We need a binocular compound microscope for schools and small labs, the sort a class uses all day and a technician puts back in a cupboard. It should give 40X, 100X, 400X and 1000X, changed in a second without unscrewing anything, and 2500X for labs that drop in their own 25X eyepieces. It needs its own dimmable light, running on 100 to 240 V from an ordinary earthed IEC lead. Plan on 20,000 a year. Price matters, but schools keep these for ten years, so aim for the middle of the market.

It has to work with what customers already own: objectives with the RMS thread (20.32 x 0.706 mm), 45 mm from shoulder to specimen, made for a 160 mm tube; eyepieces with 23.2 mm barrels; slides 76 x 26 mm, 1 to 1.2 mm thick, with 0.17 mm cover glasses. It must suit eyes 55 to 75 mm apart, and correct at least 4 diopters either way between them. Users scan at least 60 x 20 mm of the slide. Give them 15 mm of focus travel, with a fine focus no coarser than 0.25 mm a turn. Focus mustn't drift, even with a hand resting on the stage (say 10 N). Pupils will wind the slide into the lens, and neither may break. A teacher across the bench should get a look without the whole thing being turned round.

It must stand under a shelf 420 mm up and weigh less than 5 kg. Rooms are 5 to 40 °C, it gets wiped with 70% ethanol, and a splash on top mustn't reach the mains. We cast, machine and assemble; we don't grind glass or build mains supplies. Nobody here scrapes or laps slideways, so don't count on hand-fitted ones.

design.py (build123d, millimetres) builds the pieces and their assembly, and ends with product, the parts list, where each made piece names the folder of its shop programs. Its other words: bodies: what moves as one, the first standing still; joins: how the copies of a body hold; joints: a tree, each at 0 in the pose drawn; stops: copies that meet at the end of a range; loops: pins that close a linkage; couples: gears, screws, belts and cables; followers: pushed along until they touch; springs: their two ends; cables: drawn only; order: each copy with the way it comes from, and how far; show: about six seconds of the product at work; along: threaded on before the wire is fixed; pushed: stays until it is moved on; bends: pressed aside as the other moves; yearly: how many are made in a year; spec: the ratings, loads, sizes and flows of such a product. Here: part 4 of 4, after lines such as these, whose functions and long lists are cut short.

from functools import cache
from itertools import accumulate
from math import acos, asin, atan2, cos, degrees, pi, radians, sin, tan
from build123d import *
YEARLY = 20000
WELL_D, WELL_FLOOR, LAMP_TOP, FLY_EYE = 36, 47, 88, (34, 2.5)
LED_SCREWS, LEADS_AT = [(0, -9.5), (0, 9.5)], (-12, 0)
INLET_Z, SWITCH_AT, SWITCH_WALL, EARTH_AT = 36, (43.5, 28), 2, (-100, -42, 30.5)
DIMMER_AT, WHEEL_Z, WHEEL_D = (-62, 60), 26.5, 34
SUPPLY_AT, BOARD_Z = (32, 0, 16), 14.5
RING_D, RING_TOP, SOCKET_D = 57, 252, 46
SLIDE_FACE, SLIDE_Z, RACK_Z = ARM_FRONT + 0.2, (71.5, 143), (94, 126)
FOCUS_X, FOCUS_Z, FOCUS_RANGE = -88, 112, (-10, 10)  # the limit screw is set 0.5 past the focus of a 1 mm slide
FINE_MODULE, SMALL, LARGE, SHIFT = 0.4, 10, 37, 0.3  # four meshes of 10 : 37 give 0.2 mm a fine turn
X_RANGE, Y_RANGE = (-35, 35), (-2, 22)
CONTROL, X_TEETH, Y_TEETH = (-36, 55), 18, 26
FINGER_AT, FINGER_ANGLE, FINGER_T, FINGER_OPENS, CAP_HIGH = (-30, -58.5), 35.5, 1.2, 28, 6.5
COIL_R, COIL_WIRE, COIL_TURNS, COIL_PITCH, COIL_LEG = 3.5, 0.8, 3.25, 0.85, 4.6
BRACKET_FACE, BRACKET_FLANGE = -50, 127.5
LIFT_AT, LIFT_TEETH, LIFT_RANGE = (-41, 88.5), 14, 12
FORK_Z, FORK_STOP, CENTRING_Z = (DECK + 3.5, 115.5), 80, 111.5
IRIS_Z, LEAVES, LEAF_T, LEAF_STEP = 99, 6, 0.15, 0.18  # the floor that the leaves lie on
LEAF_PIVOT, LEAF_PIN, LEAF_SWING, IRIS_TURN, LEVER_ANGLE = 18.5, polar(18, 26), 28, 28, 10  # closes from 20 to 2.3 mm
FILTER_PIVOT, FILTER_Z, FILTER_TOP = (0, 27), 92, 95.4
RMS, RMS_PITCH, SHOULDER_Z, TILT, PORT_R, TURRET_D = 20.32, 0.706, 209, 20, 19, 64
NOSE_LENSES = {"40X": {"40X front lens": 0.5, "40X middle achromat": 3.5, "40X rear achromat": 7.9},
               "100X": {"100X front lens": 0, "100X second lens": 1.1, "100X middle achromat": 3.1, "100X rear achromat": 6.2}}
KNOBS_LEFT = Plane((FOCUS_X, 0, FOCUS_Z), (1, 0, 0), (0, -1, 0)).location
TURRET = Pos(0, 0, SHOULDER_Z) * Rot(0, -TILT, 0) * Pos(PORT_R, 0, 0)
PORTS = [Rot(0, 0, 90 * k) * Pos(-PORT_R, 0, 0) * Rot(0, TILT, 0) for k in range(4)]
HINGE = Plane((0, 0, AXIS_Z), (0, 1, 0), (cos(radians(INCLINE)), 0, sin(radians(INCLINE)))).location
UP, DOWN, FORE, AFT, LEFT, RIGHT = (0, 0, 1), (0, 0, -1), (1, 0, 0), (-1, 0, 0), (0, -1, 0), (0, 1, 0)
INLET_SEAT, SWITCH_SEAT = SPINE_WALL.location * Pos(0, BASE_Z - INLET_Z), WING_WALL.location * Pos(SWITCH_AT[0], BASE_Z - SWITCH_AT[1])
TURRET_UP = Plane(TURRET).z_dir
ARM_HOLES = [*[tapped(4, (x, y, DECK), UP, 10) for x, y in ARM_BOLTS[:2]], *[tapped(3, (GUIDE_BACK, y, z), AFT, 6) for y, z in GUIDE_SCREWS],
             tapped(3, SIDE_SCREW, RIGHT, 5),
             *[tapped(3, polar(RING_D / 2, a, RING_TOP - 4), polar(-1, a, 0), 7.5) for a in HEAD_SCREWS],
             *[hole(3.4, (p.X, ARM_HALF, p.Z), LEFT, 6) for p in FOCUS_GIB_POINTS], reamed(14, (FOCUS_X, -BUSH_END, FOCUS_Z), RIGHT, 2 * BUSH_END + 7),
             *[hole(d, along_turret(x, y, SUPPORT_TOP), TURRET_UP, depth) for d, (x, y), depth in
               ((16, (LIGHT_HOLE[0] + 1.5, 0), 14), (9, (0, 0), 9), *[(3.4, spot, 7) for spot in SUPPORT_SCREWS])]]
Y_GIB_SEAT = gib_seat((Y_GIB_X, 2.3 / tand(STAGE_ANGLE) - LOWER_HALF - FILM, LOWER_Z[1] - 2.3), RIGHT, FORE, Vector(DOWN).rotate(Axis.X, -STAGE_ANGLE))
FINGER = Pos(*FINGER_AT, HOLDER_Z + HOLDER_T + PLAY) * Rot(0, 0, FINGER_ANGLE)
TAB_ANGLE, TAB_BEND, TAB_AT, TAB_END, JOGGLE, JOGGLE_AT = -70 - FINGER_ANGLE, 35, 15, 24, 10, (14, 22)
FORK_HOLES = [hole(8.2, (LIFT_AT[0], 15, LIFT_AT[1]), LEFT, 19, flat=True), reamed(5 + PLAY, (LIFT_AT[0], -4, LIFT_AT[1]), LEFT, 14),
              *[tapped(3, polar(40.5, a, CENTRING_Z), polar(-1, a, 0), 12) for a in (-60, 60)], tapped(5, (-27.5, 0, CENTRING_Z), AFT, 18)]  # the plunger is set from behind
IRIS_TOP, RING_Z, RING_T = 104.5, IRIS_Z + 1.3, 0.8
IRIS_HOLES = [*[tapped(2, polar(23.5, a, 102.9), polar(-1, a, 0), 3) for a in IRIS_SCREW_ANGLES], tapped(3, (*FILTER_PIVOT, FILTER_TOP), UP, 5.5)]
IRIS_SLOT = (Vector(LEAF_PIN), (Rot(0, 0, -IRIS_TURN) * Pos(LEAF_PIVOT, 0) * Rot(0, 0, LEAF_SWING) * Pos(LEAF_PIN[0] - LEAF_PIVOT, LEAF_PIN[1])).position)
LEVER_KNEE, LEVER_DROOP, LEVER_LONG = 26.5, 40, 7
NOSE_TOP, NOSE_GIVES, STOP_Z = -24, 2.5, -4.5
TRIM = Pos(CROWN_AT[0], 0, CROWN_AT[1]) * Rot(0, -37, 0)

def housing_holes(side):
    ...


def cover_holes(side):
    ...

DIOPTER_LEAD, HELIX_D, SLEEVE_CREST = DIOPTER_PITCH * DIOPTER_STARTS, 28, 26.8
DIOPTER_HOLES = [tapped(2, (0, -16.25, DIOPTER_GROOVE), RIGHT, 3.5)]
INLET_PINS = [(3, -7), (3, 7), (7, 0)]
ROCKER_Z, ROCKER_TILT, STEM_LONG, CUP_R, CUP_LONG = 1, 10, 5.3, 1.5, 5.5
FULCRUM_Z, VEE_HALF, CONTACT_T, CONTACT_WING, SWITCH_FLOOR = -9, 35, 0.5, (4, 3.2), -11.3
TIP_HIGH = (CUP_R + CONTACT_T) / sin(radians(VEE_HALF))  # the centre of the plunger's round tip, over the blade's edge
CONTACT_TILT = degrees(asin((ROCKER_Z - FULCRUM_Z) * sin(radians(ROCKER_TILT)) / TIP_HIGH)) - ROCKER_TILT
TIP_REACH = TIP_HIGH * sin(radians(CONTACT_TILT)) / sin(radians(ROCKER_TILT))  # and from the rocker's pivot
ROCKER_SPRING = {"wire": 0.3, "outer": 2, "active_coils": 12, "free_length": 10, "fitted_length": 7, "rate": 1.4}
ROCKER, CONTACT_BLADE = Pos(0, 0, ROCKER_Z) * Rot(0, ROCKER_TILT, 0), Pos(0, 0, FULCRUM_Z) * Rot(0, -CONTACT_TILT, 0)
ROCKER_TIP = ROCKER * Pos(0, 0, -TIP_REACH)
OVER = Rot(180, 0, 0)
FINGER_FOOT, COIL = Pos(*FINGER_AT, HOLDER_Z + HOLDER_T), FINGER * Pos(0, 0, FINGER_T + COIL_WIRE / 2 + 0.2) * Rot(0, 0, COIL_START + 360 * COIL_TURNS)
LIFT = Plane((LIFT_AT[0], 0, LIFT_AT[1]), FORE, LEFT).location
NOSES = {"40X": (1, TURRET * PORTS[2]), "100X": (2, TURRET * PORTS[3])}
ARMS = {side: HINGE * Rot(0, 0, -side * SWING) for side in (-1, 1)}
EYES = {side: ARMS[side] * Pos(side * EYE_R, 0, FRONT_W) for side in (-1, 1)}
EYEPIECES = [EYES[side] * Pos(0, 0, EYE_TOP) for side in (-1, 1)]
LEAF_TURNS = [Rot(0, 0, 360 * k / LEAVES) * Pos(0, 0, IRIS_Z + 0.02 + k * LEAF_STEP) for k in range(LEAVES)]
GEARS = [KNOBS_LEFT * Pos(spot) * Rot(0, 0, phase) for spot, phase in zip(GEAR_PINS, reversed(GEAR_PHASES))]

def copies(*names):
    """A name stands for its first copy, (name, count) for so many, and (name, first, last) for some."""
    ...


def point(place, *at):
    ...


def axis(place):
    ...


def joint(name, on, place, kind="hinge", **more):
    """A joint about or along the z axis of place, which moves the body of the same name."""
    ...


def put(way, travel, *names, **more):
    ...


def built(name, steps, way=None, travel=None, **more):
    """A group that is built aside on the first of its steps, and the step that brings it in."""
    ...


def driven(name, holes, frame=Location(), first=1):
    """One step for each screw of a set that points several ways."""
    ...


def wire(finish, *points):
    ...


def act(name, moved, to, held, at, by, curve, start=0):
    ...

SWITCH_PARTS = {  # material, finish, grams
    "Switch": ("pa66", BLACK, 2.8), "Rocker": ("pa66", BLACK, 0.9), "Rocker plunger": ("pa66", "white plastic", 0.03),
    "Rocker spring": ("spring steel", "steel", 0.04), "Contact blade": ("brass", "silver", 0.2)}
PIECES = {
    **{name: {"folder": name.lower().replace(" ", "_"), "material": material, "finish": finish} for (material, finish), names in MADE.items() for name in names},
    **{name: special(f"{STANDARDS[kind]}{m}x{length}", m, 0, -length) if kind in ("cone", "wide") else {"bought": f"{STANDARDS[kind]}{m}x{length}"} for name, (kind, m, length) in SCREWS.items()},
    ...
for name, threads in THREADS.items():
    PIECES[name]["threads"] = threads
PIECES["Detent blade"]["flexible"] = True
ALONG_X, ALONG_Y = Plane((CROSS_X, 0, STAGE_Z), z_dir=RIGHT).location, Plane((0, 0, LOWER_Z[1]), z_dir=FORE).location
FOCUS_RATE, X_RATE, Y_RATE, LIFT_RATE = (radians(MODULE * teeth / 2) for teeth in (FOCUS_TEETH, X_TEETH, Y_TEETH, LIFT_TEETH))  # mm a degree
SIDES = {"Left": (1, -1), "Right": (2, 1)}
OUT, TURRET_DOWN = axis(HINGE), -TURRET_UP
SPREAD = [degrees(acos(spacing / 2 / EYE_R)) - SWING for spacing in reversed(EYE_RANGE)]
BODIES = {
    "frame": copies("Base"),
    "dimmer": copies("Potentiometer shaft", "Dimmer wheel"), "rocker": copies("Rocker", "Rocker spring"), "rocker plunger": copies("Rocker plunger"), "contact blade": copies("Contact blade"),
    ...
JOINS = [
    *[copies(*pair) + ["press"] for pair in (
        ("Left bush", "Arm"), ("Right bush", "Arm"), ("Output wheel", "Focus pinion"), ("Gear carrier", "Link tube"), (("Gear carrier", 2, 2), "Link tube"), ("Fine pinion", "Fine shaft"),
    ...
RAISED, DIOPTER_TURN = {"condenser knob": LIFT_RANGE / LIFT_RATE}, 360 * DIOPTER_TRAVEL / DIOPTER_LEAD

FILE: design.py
JOINTS = [
    joint("rocker", "frame", SWITCH_SEAT * ROCKER * Rot(90, 0, 0), range=[0, 2 * ROCKER_TILT], holds_by=copies("Rocker plunger", "Contact blade")),
    joint("rocker plunger", "rocker", SWITCH_SEAT * ROCKER_TIP, "slide", range=[0, TIP_REACH + TIP_HIGH - (ROCKER_Z - FULCRUM_Z)]),
    joint("contact blade", "rocker plunger", SWITCH_SEAT * ROCKER_TIP * Rot(-90, 0, 0), range=[0, 2 * (ROCKER_TILT + CONTACT_TILT)]),
    joint("dimmer", "frame", Pos(*DIMMER_AT, WHEEL_Z), range=[0, 300], holds_by=copies("Potentiometer", "Potentiometer shaft")),
    # A low condenser ends the descent sooner: its fork lands on the deck.
    joint("coarse", "frame", KNOBS_LEFT, range=[end / FOCUS_RATE for end in FOCUS_RANGE], after=RAISED, holds_by=copies("Tension washer", ("Gear carrier", 2, 2))),
    joint("fine", "coarse", KNOBS_LEFT, holds_by=copies("Fine washer", "Fine knob")), joint("pinion", "coarse", KNOBS_LEFT),
    *[joint(f"{nth} gear", "coarse", place) for nth, place in zip(("first", "second", "third"), GEARS)],
    joint("stage", "frame", Pos(SLIDE_FACE, 0, FOCUS_Z), "slide", range=list(FOCUS_RANGE)),
    joint("table", "stage", ALONG_Y, "slide", range=list(Y_RANGE)), joint("cross", "table", ALONG_X, "slide", range=list(X_RANGE)),
    joint("y knob", "table", Pos(CONTROL) * OVER, range=[end / Y_RATE for end in Y_RANGE], holds_by=copies("Y washer", "Y barrel")),
    joint("x knob", "table", Pos(CONTROL) * OVER, range=[end / X_RATE for end in X_RANGE], holds_by=copies("X washer", "X knob")),
    joint("finger", "cross", FINGER * OVER, range=[0, FINGER_OPENS]),
    joint("condenser", "stage", Pos(BRACKET_FACE, 0, FORK_Z[1]), "slide", range=[0, LIFT_RANGE]),
    joint("condenser knob", "condenser", LIFT, range=[0, LIFT_RANGE / LIFT_RATE], holds_by=copies("Condenser washer", "Condenser knob")),
    joint("iris", "condenser", Pos(0, 0, RING_Z), range=[0, IRIS_TURN], holds_by=copies("Iris washer", "Iris ring")),
    *[joint(f"leaf {k}", "condenser", place * Pos(LEAF_PIVOT, 0)) for k, place in enumerate(LEAF_TURNS, 1)],
    joint("filter", "condenser", Pos(*FILTER_PIVOT, FILTER_Z), range=[0, 90], holds_by=copies("Filter washer", "Filter holder")),
    joint("turret", "frame", TURRET, holds_by=copies("Detent blade", "Turret")),
    *[joint(f"nose {power}", "turret", place, "slide", range=[0, NOSE_GIVES]) for power, (_, place) in NOSES.items()],
    joint("head", "frame", Pos(0, 0, RING_TOP), holds_by=copies("Head screw", "Head plate")),
    joint("left eye", "head", HINGE, range=SPREAD, holds_by=copies("Hinge washer", "Left prism housing")),
    joint("right eye", "head", HINGE * OVER, range=SPREAD, holds_by=copies(("Hinge washer", 2, 2), "Right prism housing")),
    joint("diopter", "left eye", EYES[-1], "screw", pitch=DIOPTER_LEAD, range=[-DIOPTER_TURN, DIOPTER_TURN]),
    *[joint(f"eyepiece {k}", on, place, "slide", range=[0, 25], loose=True) for k, on, place in zip((1, 2), ("diopter", "right eye"), EYEPIECES)]]

STOPS = [{"joint": name, "at": at, "between": copies(*pair)} for name, at, *pair in (
    *[("rocker", end, "Contact blade", "Switch") for end in (0, 2 * ROCKER_TILT)],
    ("coarse", FOCUS_RANGE[0] / FOCUS_RATE, "Stage bracket", "Base"), ("coarse", FOCUS_RANGE[1] / FOCUS_RATE, "Focus slide", "Limit screw"),
    ("stage", FOCUS_RANGE[0], "Stage bracket", "Base"), ("stage", FOCUS_RANGE[1], "Focus slide", "Limit screw"),
    *[("table", end, "Upper stage", "Y stop screw") for end in Y_RANGE], *[("cross", end, "Cross slide", "X stop screw") for end in X_RANGE],
    *[("finger", end, "Finger", "Stop pin") for end in (0, FINGER_OPENS)], *[("iris", end, "Iris ring", "Iris case") for end in (0, IRIS_TURN)],
    *[("filter", end, "Filter holder", "Iris case") for end in (0, 90)],
    ("condenser", 0, "Condenser fork", "Condenser stop screw"), ("condenser", LIFT_RANGE, "Condenser fork", "Stage bracket"),
    *[(f"nose {power}", end, f"Lens cell {power}", (name, k, k)) for power, (k, _) in NOSES.items() for end, name in ((0, "Objective barrel"), (NOSE_GIVES, "Spring stop"))],
    ("diopter", -DIOPTER_TURN, "Diopter sleeve", "Left eyetube"), ("diopter", DIOPTER_TURN, "Diopter screw", "Left eyetube"),
    *[(f"{side.lower()} eye", end, ("Hinge stop screw", k, k), "Hinge tube") for side, (k, _) in SIDES.items() for end in SPREAD])]

COUPLES = [{"follows": follows, "drive": drive, "ratio": ratio, "between": copies(*pair)} for follows, drive, ratio, *pair in (
    ("first gear", "fine", -SMALL / LARGE, "First gear", "Fine pinion"), ("second gear", "first gear", -SMALL / LARGE, "Second gear", "First gear"),
    ("third gear", "second gear", -SMALL / LARGE, "Third gear", "Second gear"), ("pinion", "third gear", -SMALL / LARGE, "Output wheel", "Third gear"),
    ("table", "y knob", Y_RATE, "Y rack", "Y barrel"), ("cross", "x knob", X_RATE, "X rack", "X pinion"), ("condenser", "condenser knob", LIFT_RATE, "Condenser rack", "Condenser pinion"))]

FOCUS_STEPS = [
    *built("slideway", ["Focus guide", put(UP, 100, "Focus slide"), put(UP, 100, "Focus gib"), put(AFT, 20, "Focus rack"), put(FORE, 15, ("Rack screw", 2))], FORE, 30),
    put(FORE, 20, ("Guide screw", 2)), put(LEFT, 5, "Side screw"), put(RIGHT, 12, ("Focus gib screw", 3)), put(FORE, 20, "Limit plate"), put(UP, 10, ("Plate screw", 2)),
    *built("limit", ["Limit screw", put(DOWN, 12, "Limit nut")], UP, 10),
    put(LEFT, 20, "Left bush"), *[put(RIGHT, 60, name) for name in ("Focus pinion", "Link tube", "Right bush", "Tension ring", "Thrust plate", "Tension washer", ("Gear carrier", 2, 2), "Circlip")], put(RIGHT, 80, "Fine shaft"),
    *[put(LEFT, 35, name) for name in ("Output wheel", "Gear carrier", "Third gear", "Second gear", "Fine pinion", "First gear", "Coarse knob", ("Knob screw", 3), "Fine washer", "Fine knob")],
    *[put(RIGHT, 40, name) for name in (("Coarse knob", 2, 2), ("Knob screw", 4, 6), ("Fine washer", 2, 2), ("Fine knob", 2, 2))]]
BRACKET_STEPS = [
    put(FORE, 30, "Stage bracket"), put(FORE, 20, ("Bracket screw", 2)), *[put(FORE, 15, name) for name in ("Condenser guide", "Condenser rack", "Condenser rack screw")],
    put(FORE, 30, "Lower stage"), put(DOWN, 16, ("Stage screw", 4))]
STAGE_STEPS = [
    *built("table", ["Upper stage", *built("cross slide", ["Cross slide", put(DOWN, 10, "X rack"), put(DOWN, 8, ("X rack screw", 2))], RIGHT, 110),
                     put(RIGHT, 75, "Stage gib"), put(AFT, 7, ("Stage gib screw", 3))], FORE, 125),
    put(FORE, 110, ("Stage gib", 2, 2)), put(Y_GIB_SEAT.z_dir, 25, ("Stage gib screw", 4, 6)),
    *built("control", ["Control post", *built("x drive", ["X axle", put(UP, 8, "X pinion")], UP, 72),
                       *[put(DOWN, 72, name) for name in ("Y barrel", "Y knob", "Y washer", "Friction disc", "X washer", "X knob")]], DOWN, 20),
    {"put": copies("Y rack"), "path": [[0, 0, -6], [110, 0, 0]]}, put(DOWN, 12, "Y stop screw", ("Y rack screw", 2)), put(DOWN, 25, "Vernier post"), put(DOWN, 12, ("Vernier screw", 2)),
    put(RIGHT, 20, "Control cover"), put(DOWN, 22, "X stop screw", "Control screw"),
    *built("holder", ["Slide holder", put(UP, 5, "Stop pin"), *built("finger", ["Finger", put(UP, 5, "Finger pin")], UP, 8),
                      put(UP, 10, "Finger spring"), put(UP, 10, "Finger cap"), put(DOWN, 10, "Finger screw")], UP, 5), put(UP, 8, ("Holder screw", 2))]
IRIS_STEPS = ["Iris case", *[step for k in range(1, LEAVES + 1) for step in built(f"leaf {k}", [("Iris leaf", k, k), put(UP, 3, ("Leaf pin", k, k))], UP, 8)],
              put(UP, 15, "Iris ring"), put(UP, 8, "Iris washer"), *built("filter", ["Filter holder", put(UP, 5, "Blue filter")], DOWN, 8), put(DOWN, 8, "Filter washer"), put(DOWN, 10, "Filter pivot")]
CONDENSER_STEPS = [
    *built("fork", ["Condenser fork", put(FORE, 22, "Plunger"), put(UP, 12, "Condenser ring"), *driven("Centring screw", FORK_HOLES[2:4]),
                    *built("condenser", ["Condenser body", put(DOWN, 25, "Condenser lens"), put(UP, 10, "Condenser top lens"), *built("iris", IRIS_STEPS, DOWN, 8), *driven("Iris screw", IRIS_HOLES[:3])], DOWN, 40),
                    put(FORE, 12, "Clamp screw")], DOWN, 80),
    put(FORE, 14, "Condenser stop screw"), put(RIGHT, 55, "Condenser pinion"), *[put(LEFT, 25, name) for name in ("Condenser washer", "Condenser knob", "Pinion screw")]]
OBJECTIVE_UP = [Plane(TURRET * port).z_dir for port in PORTS]
NOSEPIECE_STEPS = [
    *built("nosepiece", ["Nosepiece support", *[put(TURRET_DOWN, 24, name) for name in ("Turret", "Turret washer", "Turret stud")], put(AFT, 8, "Detent blade"), put(AFT, 6, ("Blade screw", 2))], TURRET_DOWN, 10),
    put(TURRET_UP, 12, ("Support screw", 2)),
    *built("4X", ["Objective 4X", put(UP, 35, "4X achromat")], DOWN, 10),
    *built("10X", ["Objective 10X", put(OBJECTIVE_UP[1], 45, "10X front achromat"), put(OBJECTIVE_UP[1], 45, "10X rear achromat")], -OBJECTIVE_UP[1], 8),
    *[step for power, (k, _) in NOSES.items() for up in [OBJECTIVE_UP[k + 1]] for step in built(power, [
        ("Objective barrel", k, k), *built(f"cell {power}", [f"Lens cell {power}", *[put(up if high else -up, 25, name) for name, high in NOSE_LENSES[power].items()]], up, 50),
        put(up, 30, ("Nose spring", k, k)), put(up, 30, ("Spring stop", k, k))], -up, 8)]]
HEAD_STEPS = [
    "Head shell", put(axis(TRIM), 20, "Head trim"), *built("head plate", ["Head plate", put(DOWN, 5, "Tube lens"), put(UP, 12, "Inclining prism")], DOWN, 25), put(DOWN, 10, ("Shell screw", 4)),
    *built("hinge tube", ["Hinge tube", put(OUT, 70, "Relay lens")], OUT, 10), put(OUT, 10, ("Flange screw", 3)),
    *[put(OUT, 70, name) for name in (("Hinge washer", 2, 2), "Right prism housing", "Left prism housing", "Hinge washer", "Hinge nut", "Scale disc", "Left eyetube", "Right eyetube")],
    put(-Vector(OUT), 10, ("Eyetube screw", 6)), put(OUT, 20, "Diopter sleeve", lead=DIOPTER_LEAD, at=point(EYES[-1], 0, 0, 0)), *driven("Diopter screw", DIOPTER_HOLES, EYES[-1]),
    *[step for (name, (k, side)), prism in zip(SIDES.items(), ("Rhomboid prism", "Splitter prism")) for way in [Plane(ARMS[side]).x_dir * side] for step in (
        *driven("Hinge stop screw", housing_holes(side)[2:], ARMS[side], k), put(way, 70, prism), put(way, 40, f"{name} prism cover"), *driven("Cover screw", cover_holes(side), ARMS[side], 2 * k - 1))]]
ORDER = [
    {"put": ["Base-1"]}, put(UP, 15, "Left hand pad", "Right hand pad"), put(UP, 20, "Grommet"), put(UP, 20, "LED"), put(UP, 20, ("LED screw", 2)), *[put(DOWN, 20, name) for name in ("Toothed washer", "Earth tag", "Earth screw")],
    *built("lamp", ["Lamp housing", put(UP, 16, "Collector lens"), put(UP, 8, "Fly-eye lens")], UP, 10),
    *built("stand", ["Arm", *FOCUS_STEPS, *BRACKET_STEPS, *CONDENSER_STEPS, *STAGE_STEPS, *NOSEPIECE_STEPS], UP, 40), put(DOWN, 45, ("Arm bolt", 4)),
    put(axis(INLET_SEAT), 35, "Mains inlet"), put(axis(SWITCH_SEAT), 25, *SWITCH_PARTS),
    *built("tray", ["Tray", put(UP, 15, "Power supply"), *built("dimmer", ["Dimmer board", put(UP, 10, "Potentiometer", "Potentiometer shaft")], UP, 10), put(UP, 10, ("Board screw", 7)),
                    put(UP, 8, "Dimmer wheel")], path=[[0, -7, 0], [0, 0, -30]]),
    put(DOWN, 5, ("Foot", 4)), put(DOWN, 18, ("Foot screw", 4)),
    *built("head", HEAD_STEPS, UP, 12), *driven("Head screw", ARM_HOLES[5:8]),
    *[step for k in (1, 2) for step in built(f"eyepiece {k}", [("Eyepiece", k, k), *[put(-Vector(OUT), 50, (name, k, k)) for name in ("Eye lens", "Field lens", "Field stop")]], OUT, 25)]]

MAINS_IN, DC_OUT = ([(SUPPLY_AT[0] + x, y, SUPPLY_AT[2] + 10) for y in (-2.5, 2.5)] for x in (-20, 20))
BOARD_PADS = {"J1": (8, -24), "J2": (17, -24)}  # the first of two pins, 2.5 apart
DC_IN, LAMP_OUT = ([(DIMMER_AT[0] + x + 2.5 * k, DIMMER_AT[1] + y, BOARD_Z + 1.6) for k in (0, 1)] for x, y in BOARD_PADS.values())
CABLES = [  # the tabs of inlet and switch are sleeved
    wire("brown", point(INLET_SEAT, *INLET_PINS[1], -31), (-82, 18, 32), (-88, 38, 30), point(SWITCH_SEAT, 0, 0, -19)),
    wire("brown", point(SWITCH_SEAT, 7, 0, -19), (-91, 48, 24), (-90, 22, 24), (-66, 5, 22), (0, 4, 30), MAINS_IN[1]),
    wire("blue", point(INLET_SEAT, *INLET_PINS[0], -31), (-72, -6, 26), (0, -4, 30), MAINS_IN[0]),
    wire("green", point(INLET_SEAT, *INLET_PINS[2], -31), (-80, -10, 27), (-82, -34, 27), (EARTH_AT[0] + 11, EARTH_AT[1], EARTH_AT[2] - 0.7)),
    *[wire(colour, DC_OUT[k], (57 + 2 * k, 9, 30), (55, 25 + 2 * k, 22), (-20, 28 + 2 * k, 22), (DC_IN[k][0], 30 + 2 * k, 27), DC_IN[k]) for k, colour in enumerate(("red", "black"))],
    *[wire(colour, LAMP_OUT[k], (-40 + 3 * k, 24, 38), *[(LEADS_AT[0], 1.5 * k - 0.75, z) for z in (38, 42, 48.5)], (-9.5, 4 * k - 2, 51), (-7, 6 * k - 3, WELL_FLOOR + 1.6))
      for k, colour in enumerate(("red", "black"))]]

ACTS = [
    act("switch on", "rocker", 2 * ROCKER_TILT, "Rocker", point(SWITCH_SEAT, -5.5, 0, 4.4), ["Rocker spring-1", copies("Rocker plunger", "Contact blade"), "grease"],
        [[0, 3.7], [5, 1.9], [10, 0.6], [12.5, 0], [19.5, -1.6], [20, 3]]),
    act("set brightness", "dimmer", 300, "Dimmer wheel", (DIMMER_AT[0], DIMMER_AT[1] + WHEEL_D / 2, WHEEL_Z + 2.5), ["grease"], [[0, 8], [10, 5], [300, 5]]),
    act("open slide holder", "finger", FINGER_OPENS, "Finger", point(FINGER * Rot(0, 0, TAB_ANGLE), 20, 0, 4), copies("Finger spring"), [[0, 1.7], [FINGER_OPENS, 3]]),
    act("knob detent", "turret", 90, "Turret", point(TURRET, TURRET_D / 2, 0, 5), [copies("Detent blade", "Turret"), copies("Turret washer", "Turret")], [[0, 200], [0.3, 250], [2, 70], [88, 70], [89.2, -60], [89.7, -85], [90, -60]]),
    act("raise condenser", "condenser knob", LIFT_RANGE / LIFT_RATE, "Condenser knob", point(LIFT, 0, 10, 37), [copies("Condenser washer", "Condenser knob"), "grease"], [[0, 45], [10, 35], [196, 35]]),
    act("coarse focus", "coarse", FOCUS_RANGE[1] / FOCUS_RATE, "Coarse knob", point(KNOBS_LEFT, 0, 22, 35), [copies("Tension washer", ("Gear carrier", 2, 2)), "grease"], [[0, 245], [5, 230], [95, 230]]),
    act("fine focus", "fine", 360, "Fine knob", point(KNOBS_LEFT, 0, 17, 55), [copies("Fine washer", "Fine knob"), "grease"], [[0, 5], [10, 4], [360, 4]]),
    act("scan across", "x knob", X_RANGE[1] / X_RATE, "X knob", (CONTROL[0], CONTROL[1] + 11, 70), [copies("X washer", "X knob"), "grease"], [[0, 30], [10, 25], [445, 25]]),
    act("scan along", "y knob", Y_RANGE[1] / Y_RATE, "Y knob", (CONTROL[0], CONTROL[1] + 12.5, 88), [copies("Y washer", "Y barrel"), "grease"], [[0, 38], [10, 32], [193, 32]]),
    act("close iris", "iris", IRIS_TURN, "Iris ring", point(Rot(0, 0, LEVER_ANGLE), LEVER_KNEE + 4.5, -1.5, RING_Z - 3.3), [copies("Iris washer", "Iris ring"), "grease"], [[0, 30], [2, 24], [IRIS_TURN, 24]]),
    act("set eye spacing", "left eye", SPREAD[1], "Left prism cover", point(ARMS[-1], -38, 21.5, 90), [copies("Hinge washer", "Left prism housing"), "grease"], [[0, 7], [2, 6], [14, 6]]),
    act("set diopter", "diopter", DIOPTER_TURN, "Diopter sleeve", point(EYES[-1], -17.5, 0, 38), ["grease"], [[0, 40], [10, 30], [DIOPTER_TURN, 30]])]

product = {
    "name": "Binocular compound microscope", "yearly": YEARLY, "pieces": PIECES, "bodies": BODIES, "joins": JOINS, "joints": JOINTS, "stops": STOPS, "couples": COUPLES,
    "loops": [*[{"between": ["iris", f"leaf {k}"], "type": "slot", "at": point(place, *LEAF_PIN), "axis": UP, "along": list((Rot(0, 0, 360 * (k - 1) / LEAVES) * Pos(IRIS_SLOT[1] - IRIS_SLOT[0])).position.normalized())}
                for k, place in enumerate(LEAF_TURNS, 1)],
              {"between": ["contact blade", "frame"], "at": point(SWITCH_SEAT, 0, 0, FULCRUM_Z), "axis": axis(SWITCH_SEAT * Rot(90, 0, 0))}],
    "followers": [{"joint": "stage", "between": copies("Focus rack", "Focus pinion"), "pushed": True}],
    "bends": [copies("Detent blade", "Turret")],
    "springs": [{"copy": "Finger spring-1", "from": ["cross", point(COIL, COIL_R, COIL_LEG, 0)], "to": ["finger", point(COIL * Rot(0, 0, -360 * COIL_TURNS), COIL_R, -COIL_LEG, COIL_PITCH * COIL_TURNS)]},
                {"copy": "Rocker spring-1", "from": ["rocker plunger", point(SWITCH_SEAT * ROCKER_TIP, 0, 0, 0)], "to": ["rocker", point(SWITCH_SEAT * ROCKER_TIP, 0, 0, ROCKER_SPRING["fitted_length"])]},
                *[{"copy": f"Nose spring-{k}", "from": [f"nose {power}", point(place, 0, 0, NOSE_TOP)], "to": ["turret", point(place, 0, 0, STOP_Z)]} for power, (k, place) in NOSES.items()]],
    "cables": CABLES, "order": ORDER,
    "show": [{"move": {"rocker": 20, "dimmer": 200}, "seconds": 0.6}, {"light": True, "seconds": 0.4}, {"move": {**RAISED, "finger": 20, "left eye": -12, "right eye": -12}, "seconds": 1},
             {"move": {"x knob": 250, "y knob": 100, "finger": 6}, "seconds": 1.2}, {"move": {"turret": -90, "iris": 15}, "seconds": 1}, {"move": {"coarse": 90}, "seconds": 1},
             {"move": {"fine": 360}, "seconds": 1}],
    "spec": {"size": [None, None, 350], "volts": 230, "watts": 3, "mates": [["Turret-1", "RMS nosepiece"], ["Objective 4X-1", "RMS objective"]],
             "wetted": copies("Upper stage", "Slide holder", "Finger"), "meets": ["water", "ethanol"], "range_c": [5, 40], "acts": ACTS,
             "work": [{"drive": "x knob", "by": "finger", "out": "cross", "travel": 70, "newtons": 2}, {"drive": "y knob", "by": "finger", "out": "table", "travel": 24, "newtons": 2}]}}
